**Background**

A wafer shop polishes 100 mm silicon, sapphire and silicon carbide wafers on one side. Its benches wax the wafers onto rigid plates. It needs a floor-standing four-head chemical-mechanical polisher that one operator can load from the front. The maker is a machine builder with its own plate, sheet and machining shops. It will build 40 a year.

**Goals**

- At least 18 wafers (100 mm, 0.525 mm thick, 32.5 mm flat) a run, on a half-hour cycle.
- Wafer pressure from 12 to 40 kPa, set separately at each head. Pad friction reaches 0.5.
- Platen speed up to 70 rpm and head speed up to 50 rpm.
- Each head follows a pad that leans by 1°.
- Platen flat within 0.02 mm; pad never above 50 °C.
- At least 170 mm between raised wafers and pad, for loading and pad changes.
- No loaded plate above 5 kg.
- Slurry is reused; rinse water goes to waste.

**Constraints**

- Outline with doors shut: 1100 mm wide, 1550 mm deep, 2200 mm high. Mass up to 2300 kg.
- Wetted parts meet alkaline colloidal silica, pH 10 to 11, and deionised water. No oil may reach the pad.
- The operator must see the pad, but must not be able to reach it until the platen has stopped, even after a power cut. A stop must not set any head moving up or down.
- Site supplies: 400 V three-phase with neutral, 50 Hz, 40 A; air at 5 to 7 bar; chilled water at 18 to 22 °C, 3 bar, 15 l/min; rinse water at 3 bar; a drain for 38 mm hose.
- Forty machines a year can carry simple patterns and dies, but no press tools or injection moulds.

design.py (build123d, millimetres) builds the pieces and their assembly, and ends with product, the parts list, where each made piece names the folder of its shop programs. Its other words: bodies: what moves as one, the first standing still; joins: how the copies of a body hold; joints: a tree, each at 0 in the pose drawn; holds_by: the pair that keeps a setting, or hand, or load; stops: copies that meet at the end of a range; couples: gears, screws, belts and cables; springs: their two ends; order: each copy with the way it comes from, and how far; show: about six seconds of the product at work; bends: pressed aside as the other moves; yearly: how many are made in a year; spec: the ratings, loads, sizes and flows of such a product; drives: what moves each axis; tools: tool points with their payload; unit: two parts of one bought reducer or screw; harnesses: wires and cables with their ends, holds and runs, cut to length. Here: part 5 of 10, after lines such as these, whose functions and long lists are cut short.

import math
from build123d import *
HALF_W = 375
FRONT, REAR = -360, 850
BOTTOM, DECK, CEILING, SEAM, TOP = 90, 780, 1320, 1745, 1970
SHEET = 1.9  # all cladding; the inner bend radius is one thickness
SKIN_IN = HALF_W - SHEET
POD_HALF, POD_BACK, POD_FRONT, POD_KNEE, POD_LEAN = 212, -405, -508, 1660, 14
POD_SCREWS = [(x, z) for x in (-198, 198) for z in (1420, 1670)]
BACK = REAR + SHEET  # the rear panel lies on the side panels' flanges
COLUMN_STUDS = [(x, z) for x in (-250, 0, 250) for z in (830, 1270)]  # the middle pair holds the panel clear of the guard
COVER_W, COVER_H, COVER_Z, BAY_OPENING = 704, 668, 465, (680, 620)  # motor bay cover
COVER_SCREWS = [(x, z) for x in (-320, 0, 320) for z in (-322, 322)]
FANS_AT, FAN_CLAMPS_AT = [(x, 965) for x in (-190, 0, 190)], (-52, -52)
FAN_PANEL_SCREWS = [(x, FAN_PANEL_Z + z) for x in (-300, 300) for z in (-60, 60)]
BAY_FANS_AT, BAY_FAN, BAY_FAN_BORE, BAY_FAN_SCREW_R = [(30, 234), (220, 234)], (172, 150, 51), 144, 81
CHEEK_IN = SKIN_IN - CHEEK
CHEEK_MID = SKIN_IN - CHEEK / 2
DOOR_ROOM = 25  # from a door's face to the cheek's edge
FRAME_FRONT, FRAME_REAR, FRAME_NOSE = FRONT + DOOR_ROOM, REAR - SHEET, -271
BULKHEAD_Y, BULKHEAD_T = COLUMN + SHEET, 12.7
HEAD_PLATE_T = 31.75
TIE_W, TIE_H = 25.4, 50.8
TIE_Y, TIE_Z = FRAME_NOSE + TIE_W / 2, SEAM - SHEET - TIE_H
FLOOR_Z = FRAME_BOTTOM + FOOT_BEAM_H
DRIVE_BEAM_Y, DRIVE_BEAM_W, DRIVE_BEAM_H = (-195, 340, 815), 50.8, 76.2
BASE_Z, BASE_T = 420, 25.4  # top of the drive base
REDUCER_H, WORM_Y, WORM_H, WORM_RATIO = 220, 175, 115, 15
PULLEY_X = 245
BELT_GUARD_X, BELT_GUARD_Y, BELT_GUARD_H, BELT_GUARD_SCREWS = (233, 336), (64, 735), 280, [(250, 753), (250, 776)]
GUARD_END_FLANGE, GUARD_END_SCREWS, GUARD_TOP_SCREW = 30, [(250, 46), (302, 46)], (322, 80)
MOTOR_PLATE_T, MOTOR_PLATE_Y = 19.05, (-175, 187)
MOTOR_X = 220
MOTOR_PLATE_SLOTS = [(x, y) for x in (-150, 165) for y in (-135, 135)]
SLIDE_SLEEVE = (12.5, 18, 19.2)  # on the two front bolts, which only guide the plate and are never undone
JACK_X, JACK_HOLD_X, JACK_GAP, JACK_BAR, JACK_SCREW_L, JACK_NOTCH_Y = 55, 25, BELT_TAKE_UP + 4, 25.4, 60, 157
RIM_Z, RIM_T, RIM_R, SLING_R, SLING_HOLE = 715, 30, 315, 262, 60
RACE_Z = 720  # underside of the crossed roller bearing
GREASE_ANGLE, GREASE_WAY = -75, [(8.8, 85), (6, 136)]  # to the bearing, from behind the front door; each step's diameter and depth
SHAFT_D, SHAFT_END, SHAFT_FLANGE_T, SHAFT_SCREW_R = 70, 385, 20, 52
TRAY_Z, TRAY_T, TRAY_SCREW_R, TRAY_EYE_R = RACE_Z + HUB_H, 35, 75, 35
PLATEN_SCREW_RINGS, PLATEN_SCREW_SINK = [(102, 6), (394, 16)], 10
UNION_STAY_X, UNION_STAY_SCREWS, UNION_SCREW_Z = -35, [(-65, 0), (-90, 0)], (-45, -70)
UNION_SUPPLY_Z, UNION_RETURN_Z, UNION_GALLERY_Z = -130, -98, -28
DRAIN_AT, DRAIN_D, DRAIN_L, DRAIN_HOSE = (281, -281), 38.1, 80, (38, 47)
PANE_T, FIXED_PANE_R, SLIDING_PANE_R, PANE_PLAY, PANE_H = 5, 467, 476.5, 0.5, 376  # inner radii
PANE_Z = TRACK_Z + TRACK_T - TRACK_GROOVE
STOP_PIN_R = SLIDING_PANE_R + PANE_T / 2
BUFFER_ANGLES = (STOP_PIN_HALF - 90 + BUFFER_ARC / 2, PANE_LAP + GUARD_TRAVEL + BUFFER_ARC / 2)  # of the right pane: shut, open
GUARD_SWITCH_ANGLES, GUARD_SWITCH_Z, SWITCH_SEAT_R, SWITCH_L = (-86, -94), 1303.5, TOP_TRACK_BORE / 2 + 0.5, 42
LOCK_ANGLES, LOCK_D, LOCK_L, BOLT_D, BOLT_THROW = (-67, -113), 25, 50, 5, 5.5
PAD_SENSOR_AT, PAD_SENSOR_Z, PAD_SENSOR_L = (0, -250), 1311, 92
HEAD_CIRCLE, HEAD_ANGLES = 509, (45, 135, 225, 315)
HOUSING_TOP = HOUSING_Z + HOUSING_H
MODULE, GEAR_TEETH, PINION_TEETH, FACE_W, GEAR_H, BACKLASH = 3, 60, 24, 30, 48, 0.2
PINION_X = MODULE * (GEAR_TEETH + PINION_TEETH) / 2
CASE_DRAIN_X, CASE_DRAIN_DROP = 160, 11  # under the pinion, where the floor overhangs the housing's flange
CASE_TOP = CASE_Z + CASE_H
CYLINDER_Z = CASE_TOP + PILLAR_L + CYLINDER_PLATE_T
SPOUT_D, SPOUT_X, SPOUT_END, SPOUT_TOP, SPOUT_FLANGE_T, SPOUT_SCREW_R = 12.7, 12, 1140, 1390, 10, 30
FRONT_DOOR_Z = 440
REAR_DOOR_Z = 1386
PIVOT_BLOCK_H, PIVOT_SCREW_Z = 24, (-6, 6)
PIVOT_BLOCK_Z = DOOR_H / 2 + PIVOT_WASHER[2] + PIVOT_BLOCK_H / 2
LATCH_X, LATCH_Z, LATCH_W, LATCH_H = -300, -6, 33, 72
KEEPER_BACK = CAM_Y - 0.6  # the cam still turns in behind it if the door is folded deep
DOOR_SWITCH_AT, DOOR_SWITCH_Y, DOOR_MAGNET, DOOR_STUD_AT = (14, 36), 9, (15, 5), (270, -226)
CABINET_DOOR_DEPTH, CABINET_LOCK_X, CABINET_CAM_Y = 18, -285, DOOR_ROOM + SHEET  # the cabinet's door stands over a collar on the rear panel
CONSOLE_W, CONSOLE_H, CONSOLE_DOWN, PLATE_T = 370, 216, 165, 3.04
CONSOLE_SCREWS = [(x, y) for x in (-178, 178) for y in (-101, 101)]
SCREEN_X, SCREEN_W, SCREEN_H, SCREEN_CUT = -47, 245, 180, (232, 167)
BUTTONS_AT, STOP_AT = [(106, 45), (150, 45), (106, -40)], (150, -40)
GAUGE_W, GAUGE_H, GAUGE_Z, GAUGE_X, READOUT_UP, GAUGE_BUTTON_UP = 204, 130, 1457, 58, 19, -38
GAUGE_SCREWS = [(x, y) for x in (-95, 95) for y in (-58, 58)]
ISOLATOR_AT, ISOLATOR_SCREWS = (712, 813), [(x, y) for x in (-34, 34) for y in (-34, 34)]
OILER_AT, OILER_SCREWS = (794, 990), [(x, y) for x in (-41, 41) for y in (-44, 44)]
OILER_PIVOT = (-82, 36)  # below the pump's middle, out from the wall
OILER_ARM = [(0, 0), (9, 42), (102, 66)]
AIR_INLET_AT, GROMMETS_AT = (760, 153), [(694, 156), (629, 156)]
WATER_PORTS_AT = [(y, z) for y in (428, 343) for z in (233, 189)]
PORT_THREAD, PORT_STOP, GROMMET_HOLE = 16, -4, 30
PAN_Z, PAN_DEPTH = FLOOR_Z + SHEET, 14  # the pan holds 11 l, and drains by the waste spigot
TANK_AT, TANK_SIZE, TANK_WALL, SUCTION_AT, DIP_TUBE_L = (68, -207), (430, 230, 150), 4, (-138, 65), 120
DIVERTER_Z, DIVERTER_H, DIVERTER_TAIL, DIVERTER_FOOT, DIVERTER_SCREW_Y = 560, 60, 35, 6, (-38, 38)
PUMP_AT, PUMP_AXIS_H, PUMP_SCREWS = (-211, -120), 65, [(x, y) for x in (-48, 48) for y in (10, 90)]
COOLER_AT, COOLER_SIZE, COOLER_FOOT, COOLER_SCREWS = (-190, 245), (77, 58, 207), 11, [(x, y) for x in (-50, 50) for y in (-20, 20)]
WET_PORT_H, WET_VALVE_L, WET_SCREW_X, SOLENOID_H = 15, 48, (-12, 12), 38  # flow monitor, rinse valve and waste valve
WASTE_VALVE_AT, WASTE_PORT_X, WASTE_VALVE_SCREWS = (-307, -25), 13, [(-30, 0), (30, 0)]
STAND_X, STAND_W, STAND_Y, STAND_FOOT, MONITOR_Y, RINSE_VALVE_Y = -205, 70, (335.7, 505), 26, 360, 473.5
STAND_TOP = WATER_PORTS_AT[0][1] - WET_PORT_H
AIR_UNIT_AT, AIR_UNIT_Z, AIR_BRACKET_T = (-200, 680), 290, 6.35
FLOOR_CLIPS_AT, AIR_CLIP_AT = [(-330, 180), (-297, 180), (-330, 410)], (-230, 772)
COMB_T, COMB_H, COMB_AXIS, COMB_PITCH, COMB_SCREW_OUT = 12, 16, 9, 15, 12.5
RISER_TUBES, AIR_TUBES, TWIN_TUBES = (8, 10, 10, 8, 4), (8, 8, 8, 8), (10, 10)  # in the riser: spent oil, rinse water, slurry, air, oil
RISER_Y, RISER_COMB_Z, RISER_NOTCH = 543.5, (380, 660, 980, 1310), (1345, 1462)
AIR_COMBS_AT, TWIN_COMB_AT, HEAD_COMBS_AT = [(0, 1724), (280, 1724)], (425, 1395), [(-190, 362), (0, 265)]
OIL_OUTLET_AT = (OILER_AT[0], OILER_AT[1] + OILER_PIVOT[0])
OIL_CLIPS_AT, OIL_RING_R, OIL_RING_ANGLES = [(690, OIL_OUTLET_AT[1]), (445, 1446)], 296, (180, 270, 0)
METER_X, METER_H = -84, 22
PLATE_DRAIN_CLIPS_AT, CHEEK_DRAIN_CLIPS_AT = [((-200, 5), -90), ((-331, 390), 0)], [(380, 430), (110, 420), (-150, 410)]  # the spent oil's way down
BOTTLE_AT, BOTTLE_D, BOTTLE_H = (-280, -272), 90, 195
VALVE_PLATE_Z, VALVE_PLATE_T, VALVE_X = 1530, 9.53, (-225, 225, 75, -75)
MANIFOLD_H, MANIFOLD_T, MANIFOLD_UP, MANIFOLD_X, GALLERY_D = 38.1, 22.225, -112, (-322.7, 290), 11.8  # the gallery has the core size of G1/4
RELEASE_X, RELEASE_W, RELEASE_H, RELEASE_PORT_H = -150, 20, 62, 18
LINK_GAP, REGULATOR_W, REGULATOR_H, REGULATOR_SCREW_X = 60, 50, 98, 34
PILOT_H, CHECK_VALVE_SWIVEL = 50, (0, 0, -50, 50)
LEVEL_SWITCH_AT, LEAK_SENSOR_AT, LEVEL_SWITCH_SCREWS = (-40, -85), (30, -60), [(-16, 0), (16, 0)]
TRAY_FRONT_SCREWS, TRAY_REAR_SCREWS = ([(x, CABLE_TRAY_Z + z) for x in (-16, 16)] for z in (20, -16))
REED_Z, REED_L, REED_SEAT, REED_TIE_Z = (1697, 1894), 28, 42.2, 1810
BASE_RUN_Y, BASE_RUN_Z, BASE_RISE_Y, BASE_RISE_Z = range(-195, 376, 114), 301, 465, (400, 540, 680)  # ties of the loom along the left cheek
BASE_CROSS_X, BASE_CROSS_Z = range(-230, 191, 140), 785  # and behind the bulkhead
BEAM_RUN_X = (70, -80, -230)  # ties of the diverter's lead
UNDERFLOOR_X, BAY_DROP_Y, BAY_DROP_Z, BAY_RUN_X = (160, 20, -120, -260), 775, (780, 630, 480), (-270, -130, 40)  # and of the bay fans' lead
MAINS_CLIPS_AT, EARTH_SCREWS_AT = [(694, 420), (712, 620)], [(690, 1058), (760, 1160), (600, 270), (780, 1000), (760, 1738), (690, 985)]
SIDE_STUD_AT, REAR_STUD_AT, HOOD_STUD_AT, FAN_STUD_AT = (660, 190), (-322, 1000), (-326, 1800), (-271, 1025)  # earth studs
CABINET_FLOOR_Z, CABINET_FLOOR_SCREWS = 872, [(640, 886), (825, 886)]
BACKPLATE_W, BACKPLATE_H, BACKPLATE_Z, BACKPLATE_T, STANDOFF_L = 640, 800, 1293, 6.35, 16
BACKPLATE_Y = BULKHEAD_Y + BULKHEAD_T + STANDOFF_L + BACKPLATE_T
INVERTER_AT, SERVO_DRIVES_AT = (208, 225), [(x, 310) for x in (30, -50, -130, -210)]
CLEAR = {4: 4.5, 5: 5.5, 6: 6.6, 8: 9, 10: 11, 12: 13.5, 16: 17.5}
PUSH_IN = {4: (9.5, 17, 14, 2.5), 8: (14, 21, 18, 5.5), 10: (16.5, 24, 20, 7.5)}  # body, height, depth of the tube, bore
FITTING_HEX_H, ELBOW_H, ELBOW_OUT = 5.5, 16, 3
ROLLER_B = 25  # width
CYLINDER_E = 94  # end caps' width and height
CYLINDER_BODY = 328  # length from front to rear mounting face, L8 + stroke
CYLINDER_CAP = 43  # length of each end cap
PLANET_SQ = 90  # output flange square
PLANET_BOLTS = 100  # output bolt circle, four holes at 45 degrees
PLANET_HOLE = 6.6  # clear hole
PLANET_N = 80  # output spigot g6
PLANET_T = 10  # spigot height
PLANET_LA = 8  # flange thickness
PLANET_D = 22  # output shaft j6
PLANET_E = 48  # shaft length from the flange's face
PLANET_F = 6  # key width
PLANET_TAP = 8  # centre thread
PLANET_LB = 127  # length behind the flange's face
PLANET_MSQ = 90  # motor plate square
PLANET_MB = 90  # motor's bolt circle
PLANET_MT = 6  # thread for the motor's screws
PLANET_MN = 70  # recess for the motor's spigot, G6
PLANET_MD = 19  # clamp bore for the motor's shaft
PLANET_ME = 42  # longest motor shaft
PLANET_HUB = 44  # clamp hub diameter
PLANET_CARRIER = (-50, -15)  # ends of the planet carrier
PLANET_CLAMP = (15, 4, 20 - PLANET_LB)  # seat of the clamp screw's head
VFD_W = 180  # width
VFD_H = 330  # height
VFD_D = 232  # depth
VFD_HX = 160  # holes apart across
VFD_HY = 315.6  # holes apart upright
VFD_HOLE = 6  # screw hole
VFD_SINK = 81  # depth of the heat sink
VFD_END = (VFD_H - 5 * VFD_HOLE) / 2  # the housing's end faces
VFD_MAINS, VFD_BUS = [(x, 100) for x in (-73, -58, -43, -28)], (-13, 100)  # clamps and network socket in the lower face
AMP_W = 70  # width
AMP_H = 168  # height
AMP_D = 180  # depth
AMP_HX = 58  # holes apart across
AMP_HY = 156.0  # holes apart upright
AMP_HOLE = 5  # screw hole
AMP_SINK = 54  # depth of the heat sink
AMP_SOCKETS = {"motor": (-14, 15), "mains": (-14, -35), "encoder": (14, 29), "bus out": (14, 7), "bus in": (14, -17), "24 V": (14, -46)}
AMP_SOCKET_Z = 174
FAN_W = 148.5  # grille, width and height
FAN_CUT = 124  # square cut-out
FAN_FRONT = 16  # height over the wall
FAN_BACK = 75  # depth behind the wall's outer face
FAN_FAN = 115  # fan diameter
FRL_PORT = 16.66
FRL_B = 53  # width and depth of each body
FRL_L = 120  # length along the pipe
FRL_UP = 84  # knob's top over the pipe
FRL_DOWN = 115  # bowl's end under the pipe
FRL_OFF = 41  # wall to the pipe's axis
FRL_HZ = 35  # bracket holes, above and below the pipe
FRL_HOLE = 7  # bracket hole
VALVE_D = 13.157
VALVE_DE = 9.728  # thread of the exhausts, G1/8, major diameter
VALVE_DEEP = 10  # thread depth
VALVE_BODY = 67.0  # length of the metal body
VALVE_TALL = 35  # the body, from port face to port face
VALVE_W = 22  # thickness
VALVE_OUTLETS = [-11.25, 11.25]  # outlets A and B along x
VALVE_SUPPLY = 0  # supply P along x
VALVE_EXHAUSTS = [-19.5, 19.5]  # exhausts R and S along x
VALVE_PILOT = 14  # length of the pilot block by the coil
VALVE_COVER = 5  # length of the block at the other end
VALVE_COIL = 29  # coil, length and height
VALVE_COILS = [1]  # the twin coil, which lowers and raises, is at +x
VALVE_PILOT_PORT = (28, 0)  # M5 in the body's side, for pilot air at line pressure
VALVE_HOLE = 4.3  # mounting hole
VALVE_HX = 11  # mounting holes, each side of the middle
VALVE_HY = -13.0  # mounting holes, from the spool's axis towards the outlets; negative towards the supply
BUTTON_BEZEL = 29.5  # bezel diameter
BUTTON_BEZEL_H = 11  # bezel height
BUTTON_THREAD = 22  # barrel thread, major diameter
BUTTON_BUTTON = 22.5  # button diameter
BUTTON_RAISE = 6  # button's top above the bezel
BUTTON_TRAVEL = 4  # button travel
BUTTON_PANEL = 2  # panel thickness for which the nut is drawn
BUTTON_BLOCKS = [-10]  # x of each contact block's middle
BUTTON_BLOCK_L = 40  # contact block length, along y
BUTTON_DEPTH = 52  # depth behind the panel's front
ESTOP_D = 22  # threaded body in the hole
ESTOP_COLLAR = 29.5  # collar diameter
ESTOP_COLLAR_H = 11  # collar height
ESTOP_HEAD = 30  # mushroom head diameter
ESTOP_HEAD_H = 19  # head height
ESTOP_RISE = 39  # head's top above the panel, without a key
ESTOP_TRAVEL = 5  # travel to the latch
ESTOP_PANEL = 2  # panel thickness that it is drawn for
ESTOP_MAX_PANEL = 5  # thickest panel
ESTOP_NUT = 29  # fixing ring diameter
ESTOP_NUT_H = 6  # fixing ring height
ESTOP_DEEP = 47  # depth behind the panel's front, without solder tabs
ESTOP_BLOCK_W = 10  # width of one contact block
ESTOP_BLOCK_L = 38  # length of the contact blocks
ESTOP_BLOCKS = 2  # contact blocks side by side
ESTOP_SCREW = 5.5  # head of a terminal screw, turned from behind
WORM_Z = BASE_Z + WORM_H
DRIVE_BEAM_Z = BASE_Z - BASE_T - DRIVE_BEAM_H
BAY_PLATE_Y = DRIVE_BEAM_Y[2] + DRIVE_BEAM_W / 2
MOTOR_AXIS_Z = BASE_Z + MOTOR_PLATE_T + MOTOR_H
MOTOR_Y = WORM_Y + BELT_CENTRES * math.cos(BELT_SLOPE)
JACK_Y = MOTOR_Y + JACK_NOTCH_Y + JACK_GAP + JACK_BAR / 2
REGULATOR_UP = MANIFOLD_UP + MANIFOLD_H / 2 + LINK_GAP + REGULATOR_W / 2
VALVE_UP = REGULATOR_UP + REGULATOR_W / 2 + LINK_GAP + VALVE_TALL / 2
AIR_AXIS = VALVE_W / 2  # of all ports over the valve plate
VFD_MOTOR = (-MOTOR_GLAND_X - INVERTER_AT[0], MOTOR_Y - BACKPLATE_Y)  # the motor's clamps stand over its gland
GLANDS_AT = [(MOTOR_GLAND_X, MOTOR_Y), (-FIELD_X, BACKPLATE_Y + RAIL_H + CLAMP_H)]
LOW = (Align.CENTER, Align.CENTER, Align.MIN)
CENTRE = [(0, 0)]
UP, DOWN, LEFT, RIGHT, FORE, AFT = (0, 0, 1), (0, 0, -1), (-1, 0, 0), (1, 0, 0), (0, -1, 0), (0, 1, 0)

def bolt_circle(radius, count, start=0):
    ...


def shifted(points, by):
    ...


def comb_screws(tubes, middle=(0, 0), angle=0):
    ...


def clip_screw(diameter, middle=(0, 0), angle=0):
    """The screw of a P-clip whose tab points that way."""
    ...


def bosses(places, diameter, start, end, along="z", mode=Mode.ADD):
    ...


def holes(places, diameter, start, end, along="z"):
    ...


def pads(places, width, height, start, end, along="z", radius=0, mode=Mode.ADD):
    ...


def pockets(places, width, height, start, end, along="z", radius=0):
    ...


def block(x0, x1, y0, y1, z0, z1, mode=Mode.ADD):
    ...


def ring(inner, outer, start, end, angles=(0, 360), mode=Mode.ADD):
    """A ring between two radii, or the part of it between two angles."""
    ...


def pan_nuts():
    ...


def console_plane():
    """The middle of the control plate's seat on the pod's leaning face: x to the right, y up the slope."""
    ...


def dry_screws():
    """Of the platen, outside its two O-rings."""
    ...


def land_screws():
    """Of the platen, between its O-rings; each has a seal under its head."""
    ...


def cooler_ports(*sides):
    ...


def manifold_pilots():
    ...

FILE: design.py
def make_planet_housing():
    top, low, plate = (Align.CENTER, Align.CENTER, Align.MAX), (Align.CENTER, Align.CENTER, Align.MIN), 2.5 * PLANET_MT + 6
    with BuildPart() as housing:
        Box(PLANET_SQ, PLANET_SQ, PLANET_LA, align=top)
        with Locations((0, 0, -PLANET_LB)):
            Box(PLANET_MSQ, PLANET_MSQ, plate, align=low)
        chamfer(housing.edges().filter_by(Axis.Z), 0.05 * PLANET_SQ)
        Cylinder(PLANET_BOLTS / 2 - PLANET_HOLE, PLANET_LB, align=top)  # ring gear's case
        Cylinder(PLANET_N / 2, PLANET_T, align=low)
        with PolarLocations(PLANET_BOLTS / 2, 4, 45):
            Cylinder(PLANET_HOLE / 2, 2 * PLANET_LA, mode=Mode.SUBTRACT)
        with Locations((0, 0, -PLANET_LB)):
            Cylinder(PLANET_MN / 2, 2 * 7, mode=Mode.SUBTRACT)  # recess for the motor's spigot
            Cylinder(PLANET_HUB / 2 + 0.3, PLANET_ME + 1, align=low, mode=Mode.SUBTRACT)
            with PolarLocations(PLANET_MB / 2, 4, 45):
                Cylinder(PLANET_MT / 2, 2 * PLANET_MT, align=low, mode=Mode.SUBTRACT)
        with Locations((0, 0, PLANET_T)):
            Cylinder(PLANET_D / 2 + 0.1, PLANET_T + PLANET_LB, align=top, mode=Mode.SUBTRACT)
        holes(CENTRE, PLANET_HUB + 0.6, PLANET_CARRIER[0] - 0.1, PLANET_CARRIER[1] + 0.1)
        holes([PLANET_CLAMP[::2]], 10, 0, PLANET_MSQ, "y")  # the key reaches the clamp screw here
    return housing.part


def make_planet_shaft():
    with BuildPart() as shaft:
        with Locations((0, 0, PLANET_E)):
            Cylinder(PLANET_D / 2, PLANET_E + 0.28 * PLANET_SQ, align=(Align.CENTER, Align.CENTER, Align.MAX))
        chamfer(shaft.edges().group_by(Axis.Z)[-1], PLANET_D * 0.04)
        with Locations((0, PLANET_D / 2 + 0.35 * PLANET_F, (PLANET_E + PLANET_T) / 2 + 1)):
            Box(PLANET_F, PLANET_D / 2, 0.75 * (PLANET_E - PLANET_T), align=(Align.CENTER, Align.MAX, Align.CENTER))  # key
        with Locations((0, 0, PLANET_E)):
            Cylinder(PLANET_TAP / 2, 4 * PLANET_TAP, mode=Mode.SUBTRACT)
        bosses(CENTRE, 32, PLANET_T + 0.5, PLANET_E - FACE_W)  # shoulder for the pinion
        bosses(CENTRE, PLANET_HUB, *PLANET_CARRIER)
        holes(CENTRE, PLANET_D + 0.6, PLANET_CARRIER[0], -0.28 * PLANET_SQ)
    return shaft.part

def make_planet_hub():
    x, y, z = PLANET_CLAMP
    mouth = 8 - PLANET_LB
    with BuildPart() as hub:
        bosses(CENTRE, PLANET_HUB, mouth, PLANET_ME + 0.7 - PLANET_LB)
        bosses(CENTRE, PLANET_D, mouth, -0.29 * PLANET_SQ)  # sun shaft
        holes(CENTRE, PLANET_MD, mouth, PLANET_ME - 1 - PLANET_LB)
        block(0, PLANET_HUB, -0.75, 0.75, mouth, mouth + 26, Mode.SUBTRACT)  # slit
        holes([(x, z)], 5, -PLANET_HUB, 0, "y")
        holes([(x, z)], CLEAR[5], 0, y, "y")
        holes([(x, z)], 9, y, PLANET_HUB, "y")
    return hub.part


def make_vfd_sink():
    with BuildPart() as sink:
        Box(VFD_W, VFD_H, 3, align=LOW)  # back plate
        Box(VFD_W, VFD_H - 5 * VFD_HOLE, VFD_SINK, align=LOW)
        with Locations((0, 0, 5)):
            with GridLocations(VFD_W / 8, 1, 7, 1):
                Box(VFD_W / 14, VFD_H, VFD_SINK - 9, align=LOW, mode=Mode.SUBTRACT)  # air ways between the fins
        with GridLocations(VFD_HX, VFD_HY, 2, 2):
            Cylinder(VFD_HOLE / 2, 20, mode=Mode.SUBTRACT)
    return sink.part


def make_vfd_housing():
    high = VFD_H - 5 * VFD_HOLE
    with BuildPart() as housing:
        with Locations((0, 0, VFD_SINK)):
            Box(VFD_W, high, VFD_D - VFD_SINK - 2, align=LOW)
        fillet(housing.edges().filter_by(Axis.Y).group_by(Axis.Z)[-1], 4)
        with Locations((0, high / 2, (VFD_SINK + VFD_D) / 2), (0, -high / 2, (VFD_SINK + VFD_D) / 2)):
            with GridLocations(VFD_W / 8, 1, 6, 1):
                Box(VFD_W / 20, 4, (VFD_D - VFD_SINK) * 0.5, mode=Mode.SUBTRACT)  # vents
        with Locations((0, high * 0.22, VFD_D - 2)):
            Box(min(VFD_W * 0.8, 70), min(high * 0.4, 90), 2, align=LOW)  # keypad
        with Locations((0, high * 0.22 + min(high * 0.1, 22), VFD_D)):
            Box(min(VFD_W * 0.6, 50), min(high * 0.1, 20), 1.5, mode=Mode.SUBTRACT)  # display
        with Locations((0, -high * 0.2, VFD_D - 2)):
            Box(VFD_W * 0.9, 1, 2, mode=Mode.SUBTRACT)  # terminal cover's edge
        holes([*VFD_MAINS, *shifted([(15 * k - 22.5, 0) for k in range(4)], VFD_MOTOR)], 7, -VFD_END, 10 - VFD_END, "y")
        pockets([VFD_BUS], 17, 17, -VFD_END, 1 - VFD_END, "y")
    return housing.part


def make_vfd_fan():
    with BuildPart() as fan:
        pads(CENTRE, 60, 60, 0, 25, radius=4)
        holes(CENTRE, 57, 0, 25)
        bosses(CENTRE, 26, 0, 23)
        with PolarLocations(0, 2, 45, 180):
            Box(59, 3, 3, align=LOW)  # struts
        with PolarLocations(19.5, 7):
            with Locations(Location((0, 0, 13), (50, 0, 0))):
                Box(15, 16, 1)  # blades
    return fan.part


def make_amp_sink():
    with BuildPart() as sink:
        Box(AMP_W, AMP_H, 3, align=LOW)  # back plate
        Box(AMP_W, AMP_H - 5 * AMP_HOLE, AMP_SINK, align=LOW)
        with Locations((0, 0, 5)):
            with GridLocations(AMP_W / 8, 1, 7, 1):
                Box(AMP_W / 14, AMP_H, AMP_SINK - 9, align=LOW, mode=Mode.SUBTRACT)  # air ways between the fins
        with GridLocations(AMP_HX, AMP_HY, 2, 2):
            Cylinder(AMP_HOLE / 2, 20, mode=Mode.SUBTRACT)
    return sink.part


def make_amp_housing():
    high = AMP_H - 5 * AMP_HOLE
    with BuildPart() as housing:
        with Locations((0, 0, AMP_SINK)):
            Box(AMP_W, high, AMP_D - AMP_SINK - 2, align=LOW)
        fillet(housing.edges().filter_by(Axis.Y).group_by(Axis.Z)[-1], 4)
        with Locations((0, high / 2, (AMP_SINK + AMP_D) / 2), (0, -high / 2, (AMP_SINK + AMP_D) / 2)):
            with GridLocations(AMP_W / 8, 1, 6, 1):
                Box(AMP_W / 20, 4, (AMP_D - AMP_SINK) * 0.5, mode=Mode.SUBTRACT)  # vents
        with Locations((0, high * 0.4, AMP_D - 2)):
            Box(AMP_W * 0.8, high * 0.12, 2, align=LOW)  # display and keys
        pockets([at for at in AMP_SOCKETS.values() if at[0] > 0], 18, 18, AMP_SOCKET_Z, AMP_D)
        pockets([at for at in AMP_SOCKETS.values() if at[0] < 0], 20, 28, AMP_SOCKET_Z, AMP_D)
    return housing.part


def make_fan_grille():
    with BuildPart() as grille:
        Box(FAN_W, FAN_W, FAN_FRONT, align=LOW)
        chamfer(grille.edges().group_by(Axis.Z)[-1], FAN_FRONT * 0.4)
        Box(FAN_CUT - 1, FAN_CUT - 1, 18, align=(Align.CENTER, Align.CENTER, Align.MAX))
        pads([(0, -40), (0, 40)], FAN_CUT + 1.2, 14, -SHEET - 2, -SHEET)  # spring catches
        Box(FAN_FAN + 8, FAN_FAN + 8, FAN_BACK, align=(Align.CENTER, Align.CENTER, Align.MAX))
        with Locations((0, 0, -FAN_BACK)):
            Cylinder(FAN_FAN / 2, FAN_BACK + FAN_FRONT / 2 + 1, align=LOW, mode=Mode.SUBTRACT)
            Cylinder(FAN_FAN / 5, FAN_BACK - 14, align=LOW)  # motor
            with PolarLocations(0, 2, 45, 180):
                Box(FAN_FAN + 4, 5, 4, align=LOW)  # its struts
        with Locations((0, 0, FAN_FRONT)):
            with GridLocations(1, 12, 1, int(FAN_CUT * 0.85 // 12)):
                Box(FAN_CUT * 0.85, 6, FAN_FRONT, mode=Mode.SUBTRACT)  # louvres
    return grille.part


def make_bay_fan():
    """It blows along z, forward under the drive base; the air comes back over reducer and motor."""
    across, flats, depth = BAY_FAN
    with BuildPart() as fan:
        ring(BAY_FAN_BORE / 2, across / 2, 0, depth)
        Box(across, flats, depth, align=LOW, mode=Mode.INTERSECT)
        bosses(CENTRE, 60, 0, depth)  # motor
        with Locations((0, 0, 0), (0, 0, depth - 2)):  # finger guards
            with PolarLocations(0, 2, 45, 180):
                Box(BAY_FAN_BORE + 4, 4, 2, align=LOW)
        for radius in range(36, 70, 8):
            ring(radius, radius + 2, 0, 2)
            ring(radius, radius + 2, depth - 2, depth)
        with PolarLocations(47, 5):
            with Locations(Location((0, 0, depth / 2), (40, 0, 0))):
                Box(42, 36, 1.5)  # blades
        holes(bolt_circle(BAY_FAN_SCREW_R, 2), 4, 0, 10)
    return fan.part


def make_frl_unit():
    x = FRL_B / 2 + 7
    with BuildPart() as unit:
        with Locations((0, -FRL_OFF, 0)):
            Box(FRL_L, FRL_B, FRL_B * 0.7)
        with Locations((-x, -FRL_OFF, 0), (x, -FRL_OFF, 0)):
            Cylinder(FRL_B * 0.42, FRL_DOWN, align=(Align.CENTER, Align.CENTER, Align.MAX))  # bowls
        with Locations((-x, -FRL_OFF, 0)):
            Cylinder(FRL_B * 0.36, FRL_UP, align=LOW)  # knob
        with Locations(Location((-x, -FRL_OFF - FRL_B / 2 - 11, 0), (90, 0, 0))):
            Cylinder(20, 24)  # gauge
        with Locations(*[Location((s * (FRL_L / 2 - 4.5), -FRL_OFF, 0), (0, 90, 0)) for s in (-1, 1)]):
            Cylinder(FRL_PORT / 2, 9, mode=Mode.SUBTRACT)
        Box(FRL_HOLE * 2.4, 4, 2 * FRL_HZ + FRL_HOLE * 2.4, align=(Align.CENTER, Align.MAX, Align.CENTER))  # bracket
        Box(4, FRL_OFF, FRL_B * 0.6, align=(Align.CENTER, Align.MAX, Align.CENTER))
        with Locations(*[Location((0, -2, s * FRL_HZ), (90, 0, 0)) for s in (-1, 1)]):
            Cylinder(FRL_HOLE / 2, 4, mode=Mode.SUBTRACT)
        holes([(-FRL_OFF, 0)], 9, -FRL_L / 2, FRL_L / 2, "x")
    return unit.part


def make_valve_body():
    with BuildPart() as body:
        with Locations((0, 0, VALVE_W / 2)):
            Box(VALVE_BODY, VALVE_TALL, VALVE_W)
        fillet(body.edges().filter_by(Axis.X), 1)
        with Locations((-VALVE_HX, VALVE_HY), (VALVE_HX, VALVE_HY)):
            Cylinder(VALVE_HOLE / 2, 3 * VALVE_W, mode=Mode.SUBTRACT)
        with Locations(*[Location((x, VALVE_TALL / 2, VALVE_W / 2), (90, 0, 0)) for x in VALVE_OUTLETS], Location((VALVE_SUPPLY, -VALVE_TALL / 2, VALVE_W / 2), (90, 0, 0))):
            Cylinder(VALVE_D / 2, 2 * VALVE_DEEP, mode=Mode.SUBTRACT)
        with Locations(*[Location((x, -VALVE_TALL / 2, VALVE_W / 2), (90, 0, 0)) for x in VALVE_EXHAUSTS]):
            Cylinder(VALVE_DE / 2, 2 * VALVE_DEEP, mode=Mode.SUBTRACT)
        for exhaust, outlet in zip(VALVE_EXHAUSTS, VALVE_OUTLETS):  # at rest the spool is centred: P shut, A to R, B to S
            holes([(exhaust, AIR_AXIS)], 6, -VALVE_TALL / 2, 0, "y")
            holes([(outlet, AIR_AXIS)], 6, 0, VALVE_TALL / 2, "y")
            holes([(0, AIR_AXIS)], 8, min(exhaust, outlet) - 3.5, max(exhaust, outlet) + 3.5, "x")
        holes([VALVE_PILOT_PORT], 5, VALVE_W - 6, VALVE_W)
    return body.part


def make_valve_ends():
    with BuildPart() as ends:
        for side, long in ((1, VALVE_PILOT), (-1, VALVE_COVER)):
            with Locations((side * (VALVE_BODY + long) / 2, 0, VALVE_W / 2)):
                Box(long, VALVE_TALL - 1, VALVE_W - 0.6)
        fillet(ends.edges().filter_by(Axis.X), 1)
        for side in VALVE_COILS:  # the button that switches the valve by hand
            with Locations(Location((side * (VALVE_BODY + VALVE_PILOT) / 2, VALVE_TALL / 2 - 0.5, VALVE_W / 2), (90, 0, 0))):
                Cylinder(3.2, 4, mode=Mode.SUBTRACT)
                Cylinder(2.5, 4)
    return ends.part


def make_valve_coil():
    with BuildPart() as coil:
        for side in VALVE_COILS:
            x, top = side * (VALVE_BODY / 2 + VALVE_PILOT), VALVE_TALL / 2 - 1
            with Locations((x + side * (VALVE_COIL / 2 + 0.1), top - VALVE_COIL / 2, VALVE_W / 2)):
                Box(VALVE_COIL - 0.2, VALVE_COIL, VALVE_W - 0.4)
            with Locations((x + side * (VALVE_COIL / 2 + 0.5), top + 13, VALVE_W / 2)):
                Box(VALVE_COIL - 1, 26, VALVE_W - 2)  # the plug
            with Locations(Location((x + side * (VALVE_COIL + 2), top + 15, VALVE_W / 2), (0, 90, 0))):
                Cylinder(0.36 * VALVE_W, 12)  # its boot, moulded onto the cable
            with Locations(Location((x + side * (VALVE_COIL + 1.5), top - VALVE_COIL / 2, VALVE_W / 2), (0, 90, 0))):
                Cylinder(0.34 * VALVE_W, 5)  # the nut that holds the coil
            with Locations((x + side * VALVE_COIL / 2, top + 26, VALVE_W / 2)):
                with Locations(Rotation(90, 0, 0)):
                    Cylinder(2.5, 3, mode=Mode.SUBTRACT)  # the plug's screw, sunk
        chamfer(coil.edges().filter_by(Axis.Y), 0.8)
    return coil.part


def make_button_barrel():
    with BuildPart() as barrel:
        with Locations((0, 0, BUTTON_BEZEL_H / 2)):
            Cylinder(BUTTON_BEZEL / 2, BUTTON_BEZEL_H)
        chamfer(barrel.edges().sort_by(Axis.Z)[-1], 2.2)
        with Locations((0, 0, -9)):
            Cylinder(BUTTON_THREAD / 2, 18)
        with Locations((0, 0, 1)):
            Cylinder(BUTTON_BUTTON / 2 + 0.15, 20, align=LOW, mode=Mode.SUBTRACT)
        with Locations((0, BUTTON_THREAD / 2, -0.8)):
            Box(3, 2.4, 1.6)  # key for the notch in the panel
    return barrel.part


def make_button_button():
    with BuildPart() as button:
        with Locations((0, 0, 1.2 + BUTTON_TRAVEL)):
            Cylinder(BUTTON_BUTTON / 2, BUTTON_BEZEL_H + BUTTON_RAISE - 1.2 - BUTTON_TRAVEL, align=LOW)
        fillet(button.edges().sort_by(Axis.Z)[-1], 0.8)
    return button.part


def make_button_nut():
    with BuildPart() as nut:
        with BuildSketch(Plane.XY.offset(-BUTTON_PANEL)):
            Circle(14)
            with PolarLocations(14, 12):
                Circle(1, mode=Mode.SUBTRACT)  # grips for the ring spanner
            Circle(BUTTON_THREAD / 2 + 0.05, mode=Mode.SUBTRACT)
        extrude(amount=-5)
    return nut.part


def make_button_blocks():
    with BuildPart() as blocks:
        with BuildSketch(Plane.XY.offset(-14)):
            RectangleRounded(30, BUTTON_BLOCK_L, 2)  # collar that clips on the barrel
        extrude(amount=-10)
        with Locations((0, 0, -14)):
            Cylinder(BUTTON_THREAD / 2 + 0.05, 8, mode=Mode.SUBTRACT)
        with Locations(*[(x, 0, -12 - BUTTON_DEPTH / 2) for x in BUTTON_BLOCKS]):
            Box(9.6, BUTTON_BLOCK_L - 2, BUTTON_DEPTH - 24)
        with Locations(*[(x, s * (BUTTON_BLOCK_L / 2 - 6), -BUTTON_DEPTH) for x in BUTTON_BLOCKS for s in (-1, 1)]):
            Cylinder(3.3, 8, mode=Mode.SUBTRACT)  # terminal screws
        with Locations(*[(x, s * (BUTTON_BLOCK_L / 2 - 6), -BUTTON_DEPTH + 3) for x in BUTTON_BLOCKS for s in (-1, 1)]):
            Cylinder(2.8, 2.4)
            Box(6, 0.8, 1.2, align=(Align.CENTER, Align.CENTER, Align.MAX), mode=Mode.SUBTRACT)
    return blocks.part


def make_estop_body():
    with BuildPart() as body:
        Cylinder(ESTOP_COLLAR / 2, ESTOP_COLLAR_H, align=LOW)
        fillet(body.edges().group_by(Axis.Z)[-1], 1.2)
        Cylinder(ESTOP_D / 2, ESTOP_MAX_PANEL + ESTOP_NUT_H + 2, rotation=(180, 0, 0), align=LOW)
        with Locations((0, 0, ESTOP_COLLAR_H)):
            Cylinder(0.41 * ESTOP_D + 0.15, 2 * ESTOP_TRAVEL + 2, mode=Mode.SUBTRACT)  # the head's stem slides here
    return body.part


def make_estop_head():
    with BuildPart() as head:
        with Locations((0, 0, ESTOP_RISE - ESTOP_HEAD_H / 2)):
            Cylinder(ESTOP_HEAD / 2, ESTOP_HEAD_H)
        fillet(head.edges().group_by(Axis.Z)[-1], 0.5 * ESTOP_HEAD_H)
        fillet(head.edges().group_by(Axis.Z)[0], 1.5)
        with Locations((0, 0, ESTOP_COLLAR_H - 0.8)):
            Cylinder(0.41 * ESTOP_D, ESTOP_RISE - ESTOP_COLLAR_H - 2, align=LOW)
        with BuildSketch(Plane.XY.offset(ESTOP_RISE)):  # arrows that show the way to turn
            for a in (0, 120, 240):
                SlotArc(CenterArc((0, 0), 0.19 * ESTOP_HEAD, a, 60), 0.035 * ESTOP_HEAD)
                with Locations(Location((0.19 * ESTOP_HEAD * math.cos(math.radians(a)), 0.19 * ESTOP_HEAD * math.sin(math.radians(a)), 0), (0, 0, a + 30))):
                    RegularPolygon(0.07 * ESTOP_HEAD, 3)
        extrude(amount=-0.7, mode=Mode.SUBTRACT)
    return head.part


def make_estop_nut():
    with BuildPart() as nut:
        with Locations((0, 0, -ESTOP_PANEL - ESTOP_NUT_H / 2)):
            Cylinder(ESTOP_NUT / 2, ESTOP_NUT_H)
            with PolarLocations(ESTOP_NUT / 2, 12):
                Cylinder(0.05 * ESTOP_NUT, ESTOP_NUT_H, mode=Mode.SUBTRACT)
            Cylinder(ESTOP_D / 2, ESTOP_NUT_H, mode=Mode.SUBTRACT)
    return nut.part


def make_estop_contacts():
    top = -ESTOP_MAX_PANEL - ESTOP_NUT_H - 2
    with BuildPart() as contacts:
        with Locations((0, 0, top - 3)):
            Box(ESTOP_COLLAR, ESTOP_COLLAR, 6)  # coupling on the body's end
        fillet(contacts.edges().filter_by(Axis.Z), 2)
        with Locations((0, 0, (top - 6 - ESTOP_DEEP) / 2)):
            with GridLocations(ESTOP_BLOCK_W, 0, ESTOP_BLOCKS, 1):
                Box(ESTOP_BLOCK_W - 0.3, ESTOP_BLOCK_L, ESTOP_DEEP + top - 6)
        with GridLocations(ESTOP_BLOCK_W, ESTOP_BLOCK_L, ESTOP_BLOCKS, 2):
            with Locations((0, 0, 8 - ESTOP_DEEP)):
                Box(4.5, 12, 4.5, mode=Mode.SUBTRACT)  # the wire goes in at the block's end
        with GridLocations(ESTOP_BLOCK_W, ESTOP_BLOCK_L - 10, ESTOP_BLOCKS, 2):
            with Locations((0, 0, -ESTOP_DEEP)):
                Cylinder(ESTOP_SCREW / 2 + 0.5, 6, mode=Mode.SUBTRACT)
            with Locations((0, 0, 2.2 - ESTOP_DEEP)):
                Cylinder(ESTOP_SCREW / 2, 2.4)  # terminal screw, sunk
            with Locations((0, 0, 1 - ESTOP_DEEP)):
                Box(ESTOP_SCREW, 1, 1.6, mode=Mode.SUBTRACT)
    return contacts.part


# ======== Places ========

def copies(name, count, batch=1):
    """That many copies of a piece; batch 2 is the next so many."""
    return [f"{name}-{(batch - 1) * count + k + 1}" for k in range(count)]


def kind_of(copy):
    return copy.rsplit("-", 1)[0]


def facing(x, y, z, way):
    """A place on an upright wall: z along the way, y up."""
    return Plane((x, y, z), Vector(UP).cross(Vector(way)), way).location


def spread(frames, points, z=0, turn=(0, 0, 0)):
    return [frame * Location((u, v, z), turn) for frame in frames for u, v in points]


def radial(angles, radius, z, outward=True):
    return [Rot(0, 0, angle) * Pos(radius, 0, z) * Rot(0, 90 if outward else -90, 0) for angle in angles]


def fitted(piece, places):
    return [place * piece for place in places]


def left_wall(*points):
    return [facing(-HALF_W, y, z, LEFT) for y, z in points]


def both_sides(x, points):
    """Places at that distance left and right of the middle, facing inward."""
    return [facing(side * x, y, z, (-side, 0, 0)) for side in (-1, 1) for y, z in points]


def point(place, x=0, y=0, z=0):
    return [round(value, 4) for value in (place * Pos(x, y, z)).position]


def way_of(place, way=UP):
    return [round(value, 6) for value in (place * Pos(*way)).position - place.position]


def seat(at, out, across):
    """A place whose z points out of a face, and whose x lies across it."""
    return Plane(at, across, out).location


def on_cheek(side, at, across):
    return seat((side * CHEEK_IN, *at), (-side, 0, 0), across)


def socket_floor(place, tube):
    """The floor of a straight connector's socket, where the tube ends."""
    _, reach, depth, _ = PUSH_IN[tube]
    return place * Pos(0, 0, reach - depth)


def side_socket(place, tube, height=ELBOW_H, side=1):
    """The same in an elbow, tee or banjo."""
    return socket_floor(place * Pos(side * ELBOW_OUT, 0, height) * Rot(0, 90 * side, 0), tube)


FLIP = (180, 0, 0)
MACHINE = [Location()]
HEADS = [Rot(0, 0, angle) * Pos(-HEAD_CIRCLE / 2, 0, 0) for angle in HEAD_ANGLES]
GEARBOXES = spread(HEADS, [(PINION_X, 0)], CASE_TOP, FLIP)
SERVOS = spread(GEARBOXES, CENTRE, -PLANET_LB)
CYLINDERS = [head * Rot(0, 0, turn) * Location((0, 0, CYLINDER_Z), FLIP) for head, turn in zip(HEADS, (180, 0, 180, 0))]  # ports toward the gauge plates
COLUMN_WASHERS = [facing(x, BULKHEAD_Y + BULKHEAD_T, z, AFT) for x, z in COLUMN_STUDS]
DOORS = [Pos(0, FRONT, FRONT_DOOR_Z), Pos(0, BACK + DOOR_ROOM, REAR_DOOR_Z) * Rot(0, 0, 180)]
PIVOT_BLOCKS = [door * Pos(0, 0, side * PIVOT_BLOCK_Z) for door in DOORS for side in (-1, 1)]
LATCHES = [door * Pos(x, 0, LATCH_Z) for door, x in zip(DOORS, (LATCH_X, CABINET_LOCK_X))]
KEEPER = DOORS[0] * Pos(-CHEEK_IN, 0, LATCH_Z)
PIVOT_SCREWS = [place * facing(CHEEK_MID, 9, z, FORE) for place in PIVOT_BLOCKS for z in PIVOT_SCREW_Z]
CONSOLE = [console_plane().location]
GAUGES = [facing(-HALF_W, 0, GAUGE_Z, LEFT), facing(HALF_W, 0, GAUGE_Z, RIGHT)]
READOUTS = spread(GAUGES, [(-GAUGE_X, READOUT_UP), (GAUGE_X, READOUT_UP)], PLATE_T)
BUTTONS = spread(CONSOLE, BUTTONS_AT, PLATE_T) + spread(GAUGES, [(-GAUGE_X, GAUGE_BUTTON_UP), (GAUGE_X, GAUGE_BUTTON_UP)], PLATE_T)
STOP = CONSOLE[0] * Pos(*STOP_AT, PLATE_T)
SCREEN = CONSOLE[0] * Pos(SCREEN_X, 0, PLATE_T)
ISOLATOR, OILER = left_wall(ISOLATOR_AT, OILER_AT)
OILER_LEVER = OILER * Pos(0, *OILER_PIVOT)
OILER_GRIP = OILER_LEVER * seat((0, *OILER_ARM[2]), Vector(0, *OILER_ARM[2]) - Vector(0, *OILER_ARM[1]), RIGHT)
PORTS, GROMMETS = left_wall(AIR_INLET_AT, *WATER_PORTS_AT), left_wall(*GROMMETS_AT)
MOTOR_PLATE = Pos(0, MOTOR_Y, BASE_Z)
MOTOR = MOTOR_PLATE * Pos(MOTOR_X, 0, MOTOR_PLATE_T)
JACKS = [facing(x, JACK_Y + JACK_BAR / 2, BASE_Z + MOTOR_PLATE_T / 2, AFT) for x in (-JACK_X, JACK_X)]
PLATE_WASHERS = [MOTOR_PLATE * Pos(x, y, MOTOR_PLATE_T if y > 0 else SLIDE_SLEEVE[2]) for x, y in MOTOR_PLATE_SLOTS]
PULLEYS = [facing(PULLEY_X, WORM_Y, WORM_Z, RIGHT), facing(PULLEY_X, MOTOR_Y, MOTOR_AXIS_Z, RIGHT)]
DRY_SEATS, SEALED_SEATS = (spread(MACHINE, screws, TRAY_Z + PLATEN_SCREW_SINK, FLIP) for screws in (dry_screws(), land_screws()))
GREASE_NIPPLE = radial([GREASE_ANGLE], RIM_R, RACE_Z + ROLLER_B / 2)[0]
PUMP = Pos(*PUMP_AT, PAN_Z)
AIR_UNIT = Pos(*AIR_UNIT_AT, AIR_UNIT_Z) * Rot(0, 0, 180)
VALVE_PLATE = [facing(0, BULKHEAD_Y, VALVE_PLATE_Z, FORE)]
VALVES = spread(VALVE_PLATE, [(x, VALVE_UP) for x in VALVE_X], VALVE_PLATE_T)
BACKPLATE = [facing(0, BACKPLATE_Y, BACKPLATE_Z, AFT)]
INVERTER, SERVO_DRIVES = BACKPLATE[0] * Pos(*INVERTER_AT), spread(BACKPLATE, SERVO_DRIVES_AT)
TANK_TOP = PAN_Z + TANK_SIZE[2]
DIVERTER = Pos(*DRAIN_AT, DIVERTER_Z)
HOSE_TOP, HOSE_FOOT = DECK + SHEET - DRAIN_L + 40, DIVERTER_Z + DIVERTER_H + 3
BRANCH_TOP, RETURN_END, WASTE_END = DIVERTER_Z - 3, TANK_TOP + 20, PAN_Z - 15
SUCTION = Pos(*TANK_AT, TANK_TOP) * Pos(*SUCTION_AT)
DIP_END = SUCTION * Pos(0, 0, PORT_STOP - DIP_TUBE_L)
MONITOR, RINSE_VALVE = Pos(STAND_X, MONITOR_Y, STAND_TOP), Pos(STAND_X, RINSE_VALVE_Y, STAND_TOP) * Rot(0, 0, 90)
WASTE_VALVE, COOLER = Pos(*WASTE_VALVE_AT, PAN_Z), Pos(*COOLER_AT, PAN_Z)
UNION_CONNECTORS = [facing(0, -UNION_STAY_X, SHAFT_END + z, AFT) for z in (UNION_SUPPLY_Z, UNION_RETURN_Z)]
WET_CONNECTORS = [*[MONITOR * facing(side * WET_VALVE_L / 2, 0, WET_PORT_H, (side, 0, 0)) for side in (1, -1)],
                  *[WASTE_VALVE * facing(x, WET_VALVE_L / 2, WET_PORT_H, AFT) for x in (-WASTE_PORT_X, WASTE_PORT_X)],
                  *[COOLER * facing(x, -COOLER_SIZE[1] / 2, z, FORE) for x, z in cooler_ports(-1)]]
WET_ELBOWS = [*[RINSE_VALVE * seat((side * WET_VALVE_L / 2, 0, WET_PORT_H), (side, 0, 0), AFT) for side in (-1, 1)],
              WASTE_VALVE * seat((0, -WET_VALVE_L / 2, WET_PORT_H), FORE, UP),
              *[COOLER * seat((x, -COOLER_SIZE[1] / 2, z), FORE, RIGHT) for x, z in cooler_ports(1)]]
SPOUT_ELBOWS = [seat((x, 0, SPOUT_TOP), UP, AFT) for x in (-SPOUT_X, SPOUT_X)]
AIR_UNIT_ELBOWS = [AIR_UNIT * seat((side * FRL_L / 2, -FRL_OFF, 0), (side, 0, 0), way) for side, way in ((-1, DOWN), (1, AFT))]
MANIFOLD = VALVE_PLATE[0] * Pos(0, MANIFOLD_UP, VALVE_PLATE_T)
REGULATORS = spread(VALVE_PLATE, [(x, REGULATOR_UP) for x in VALVE_X], VALVE_PLATE_T)
AIR_SWITCH = MANIFOLD * facing(0, MANIFOLD_H / 2, AIR_AXIS, AFT)
RELEASE_VALVE = MANIFOLD * seat((RELEASE_X, MANIFOLD_H / 2, AIR_AXIS), AFT, UP)
LINKS = [regulator * facing(0, y, AIR_AXIS, AFT) for regulator in REGULATORS for y in (-REGULATOR_W / 2 - LINK_GAP, REGULATOR_W / 2)]
AIR_ELBOWS = [*[valve * seat((x, VALVE_TALL / 2, AIR_AXIS), AFT, (math.copysign(0.5, column), 0, 1)) for valve, column in zip(VALVES, VALVE_X) for x in VALVE_OUTLETS],
              MANIFOLD * seat((MANIFOLD_X[0], 0, AIR_AXIS), LEFT, DOWN)]
PILOT_ELBOWS = [*[valve * seat((*VALVE_PILOT_PORT, VALVE_W), UP, FORE) for valve in VALVES],
                *[MANIFOLD * seat((*at, MANIFOLD_T), UP, AFT) for at in manifold_pilots()]]
CAP_BANJOS = [cylinder * seat((0, CYLINDER_E / 2, CYLINDER_CAP / 2 - CYLINDER_BODY), AFT, UP) for cylinder in CYLINDERS]
ROD_PORTS = [cylinder * seat((0, CYLINDER_E / 2, -CYLINDER_CAP / 2), AFT, DOWN) for cylinder in CYLINDERS]
CHECK_VALVES = [port * Rot(0, 0, turn) for port, turn in zip(ROD_PORTS, CHECK_VALVE_SWIVEL)]
PILOT_ELBOWS += spread(ROD_PORTS[:2], CENTRE, PILOT_H - ELBOW_H)
PILOT_TEES = [*spread(ROD_PORTS[2:], CENTRE, PILOT_H - ELBOW_H), RELEASE_VALVE * seat((RELEASE_W / 2, 0, RELEASE_PORT_H), RIGHT, AFT)]
OIL_OUTLET = facing(-SKIN_IN, *OIL_OUTLET_AT, RIGHT)
OIL_METERS = spread(HEADS, [(METER_X, 0)], CASE_TOP, (0, 0, -90))
CASE_DRAINS = spread(HEADS, [(CASE_DRAIN_X, 0)], HOUSING_TOP, (180, 0, -90))  # each points to the head before it
DRAIN_CLIPS = [*[Location((*at, CEILING + HEAD_PLATE_T), (0, 0, angle)) for at, angle in PLATE_DRAIN_CLIPS_AT], *[on_cheek(-1, at, DOWN) for at in CHEEK_DRAIN_CLIPS_AT]]
BOTTLE = Pos(*BOTTLE_AT, PAN_Z)
RISER_COMBS = [on_cheek(-1, (RISER_Y, z), AFT) for z in RISER_COMB_Z]
AIR_COMBS = [on_cheek(side, at, UP) for side in (-1, 1) for at in AIR_COMBS_AT]
TWIN_COMBS = [on_cheek(-1, TWIN_COMB_AT, UP), *[seat((*at, CEILING + HEAD_PLATE_T), UP, way) for at, way in zip(HEAD_COMBS_AT, (AFT, RIGHT))]]
COMB_SCREWS = [screw for combs, tubes in ((RISER_COMBS, RISER_TUBES), (AIR_COMBS, AIR_TUBES), (TWIN_COMBS, TWIN_TUBES)) for screw in spread(combs, comb_screws(tubes), COMB_H)]
WATER_CLIPS = [*spread(MACHINE, FLOOR_CLIPS_AT, PAN_Z), seat((STAND_X, STAND_Y[0], WATER_PORTS_AT[3][1]), AFT, DOWN)]
AIR_CLIP = seat((*AIR_CLIP_AT, PAN_Z), UP, FORE)
OIL_CLIPS = [*[on_cheek(-1, at, UP) for at in OIL_CLIPS_AT], *[Rot(0, 0, angle + 180) * Pos(-OIL_RING_R, 0, CEILING + HEAD_PLATE_T) for angle in OIL_RING_ANGLES]]
MAINS_CLIPS = [on_cheek(-1, at, AFT) for at in MAINS_CLIPS_AT]
EARTH_SCREWS = [on_cheek(-1, at, way) for at, way in zip(EARTH_SCREWS_AT, (FORE, DOWN, DOWN, DOWN, AFT, AFT))]
EARTHED = {  # the coated panels that carry or cover mains parts
    "Cabinet door-1": DOORS[1] * seat((DOOR_STUD_AT[0], SHEET, DOOR_STUD_AT[1]), AFT, DOWN),
    "Left panel-1": seat((-SKIN_IN, *SIDE_STUD_AT), RIGHT, FORE),
    "Rear panel-1": seat((REAR_STUD_AT[0], REAR, REAR_STUD_AT[1]), FORE, DOWN),
    "Hood shell-1": seat((HOOD_STUD_AT[0], FRAME_REAR, HOOD_STUD_AT[1]), FORE, DOWN),
    "Fan panel-1": seat((FAN_STUD_AT[0], BACK, FAN_STUD_AT[1]), FORE, DOWN),
}
EARTH_STUDS = list(EARTHED.values())
GLANDS = [Pos(*GLANDS_AT[0], CABINET_FLOOR_Z + SHEET), Location((*GLANDS_AT[1], CABINET_FLOOR_Z), FLIP)]
FANS = [facing(x, BACK + SHEET, z, AFT) for x, z in FANS_AT]
BAY_FANS = [facing(x, BAY_PLATE_Y, z, FORE) for x, z in BAY_FANS_AT]
DOOR_SWITCHES = [door * facing(DOOR_SWITCH_AT[0] - CHEEK_IN, DOOR_SWITCH_Y, LATCH_Z + DOOR_SWITCH_AT[1], AFT) for door in DOORS]
GUARD_SWITCHES = radial(GUARD_SWITCH_ANGLES, SLIDING_PANE_R - 1, GUARD_SWITCH_Z, False) + DOOR_SWITCHES

SWITCH_NUTS = [*radial(GUARD_SWITCH_ANGLES, SWITCH_SEAT_R, GUARD_SWITCH_Z, False), DOOR_SWITCHES[0] * Pos(0, 0, KEEPER_BACK - DOOR_SWITCH_Y),
               DOOR_SWITCHES[1] * Pos(0, 0, DOOR_ROOM + SHEET - DOOR_SWITCH_Y), DOOR_SWITCHES[1] * Location((0, 0, DOOR_ROOM - DOOR_SWITCH_Y), FLIP)]
GUARD_LOCKS = radial(LOCK_ANGLES, SWITCH_SEAT_R, GUARD_SWITCH_Z, False)
BUFFERS = [Rot(0, 0, angle) * Pos(STOP_PIN_R, 0, PANE_Z) for angle in (*BUFFER_ANGLES, *[180 - right for right in BUFFER_ANGLES])]
REED_SWITCHES = [head * seat((REED_SEAT, 0, z), RIGHT, way) for head in HEADS for z, way in zip(REED_Z, (AFT, FORE))]
PAD_SENSOR, LEVEL_SWITCH = Pos(*PAD_SENSOR_AT, PAD_SENSOR_Z), Pos(*LEVEL_SWITCH_AT, PAN_Z)
LEAK_SENSOR = Pos(*LEAK_SENSOR_AT, PAN_Z)
TRAY_SCREWS = [*[facing(x, TIE_Y + TIE_W / 2 + SHEET, z, AFT) for x, z in TRAY_FRONT_SCREWS], *[facing(x, BULKHEAD_Y - SHEET, z, FORE) for x, z in TRAY_REAR_SCREWS]]
CLINCH_NUTS = {
    "Floor pan-1": spread(MACHINE, pan_nuts(), FLOOR_Z, FLIP),
    "Belt guard end-1": spread(MACHINE, [GUARD_TOP_SCREW], BASE_Z + BELT_GUARD_H - SHEET, FLIP),
    "Valve stand-1": spread(WATER_CLIPS[3:], [clip_screw(10)], -SHEET, FLIP),
    "Left panel-1": spread(GAUGES[:1], GAUGE_SCREWS, -SHEET, FLIP),
    "Right panel-1": spread(GAUGES[1:], GAUGE_SCREWS, -SHEET, FLIP),
    "Rear panel-1": [facing(x, REAR, z, FORE) for x, z in shifted(COVER_SCREWS, (0, COVER_Z)) + FAN_PANEL_SCREWS],
    "Pod shell-1": spread(CONSOLE, CONSOLE_SCREWS, -SHEET, FLIP),
    "Left pod cheek-1": [facing(x, POD_BACK - SHEET, z, FORE) for x, z in POD_SCREWS if x < 0],
    "Right pod cheek-1": [facing(x, POD_BACK - SHEET, z, FORE) for x, z in POD_SCREWS if x > 0],
}
CLINCHED = [(host, place) for host, places in CLINCH_NUTS.items() for place in places]
TIE_MOUNTS = {
    **{f"cheek {k}": ("Cheek-1", on_cheek(-1, at, way))
       for k, (at, way) in enumerate([((-262, 390), AFT), *[((y, BASE_RUN_Z), UP) for y in BASE_RUN_Y]], 1)},
    **{f"riser {k}": ("Cheek-1", on_cheek(-1, (BASE_RISE_Y, z), AFT)) for k, z in enumerate(BASE_RISE_Z, 1)},
    **{f"bulkhead {k}": ("Bulkhead-1", seat((x, BULKHEAD_Y + BULKHEAD_T, BASE_CROSS_Z), AFT, UP)) for k, x in enumerate(BASE_CROSS_X, 1)},
    **{f"floor {k}": ("Floor pan-1", seat((*at, PAN_Z), UP, way)) for k, (at, way) in enumerate([((LEVEL_SWITCH_AT[0], 20), RIGHT), ((-140, 90), AFT), ((-235, 160), RIGHT)], 1)},
    **{f"cylinder {n}": (f"Cylinder body-{n}", head * seat((CYLINDER_E / 2 - 1.5, 0, REED_TIE_Z), RIGHT, AFT)) for n, head in enumerate(HEADS, 1)},
    **{f"valves {k}": ("Bulkhead-1", seat((x, BULKHEAD_Y, 1681), FORE, UP)) for k, x in enumerate((-60, 110), 1)},
    "heads": ("Bulkhead-1", seat((110, BULKHEAD_Y + BULKHEAD_T, 1750), AFT, UP)),
    "pod": ("Tie bar-1", seat((0, TIE_Y, TIE_Z), DOWN, RIGHT)),
    "door": ("Cheek-2", on_cheek(1, (680, 1416), UP)),
    **{f"beam {k}": ("Drive beam-1", seat((x, DRIVE_BEAM_Y[0] - DRIVE_BEAM_W / 2, DRIVE_BEAM_Z + 30), FORE, UP)) for k, x in enumerate(BEAM_RUN_X, 1)},
    **{f"underfloor {k}": ("Cabinet floor-1", seat((x, BAY_DROP_Y, CABINET_FLOOR_Z), DOWN, AFT)) for k, x in enumerate(UNDERFLOOR_X, 1)},
    **{f"drop {k}": ("Cheek-1", on_cheek(-1, (BAY_DROP_Y, z), AFT)) for k, z in enumerate(BAY_DROP_Z, 1)},
    **{f"bay {k}": ("Drive beam-3", seat((x, DRIVE_BEAM_Y[2] - DRIVE_BEAM_W / 2, DRIVE_BEAM_Z + 30), FORE, UP)) for k, x in enumerate(BAY_RUN_X, 1)},
    **{f"fans {k}": ("Cabinet floor-1", seat((*at, CABINET_FLOOR_Z + SHEET), UP, way))
       for k, (at, way) in enumerate([((-112, 670), RIGHT), ((-40, 715), AFT), ((150, 715), AFT)], 1)},
}
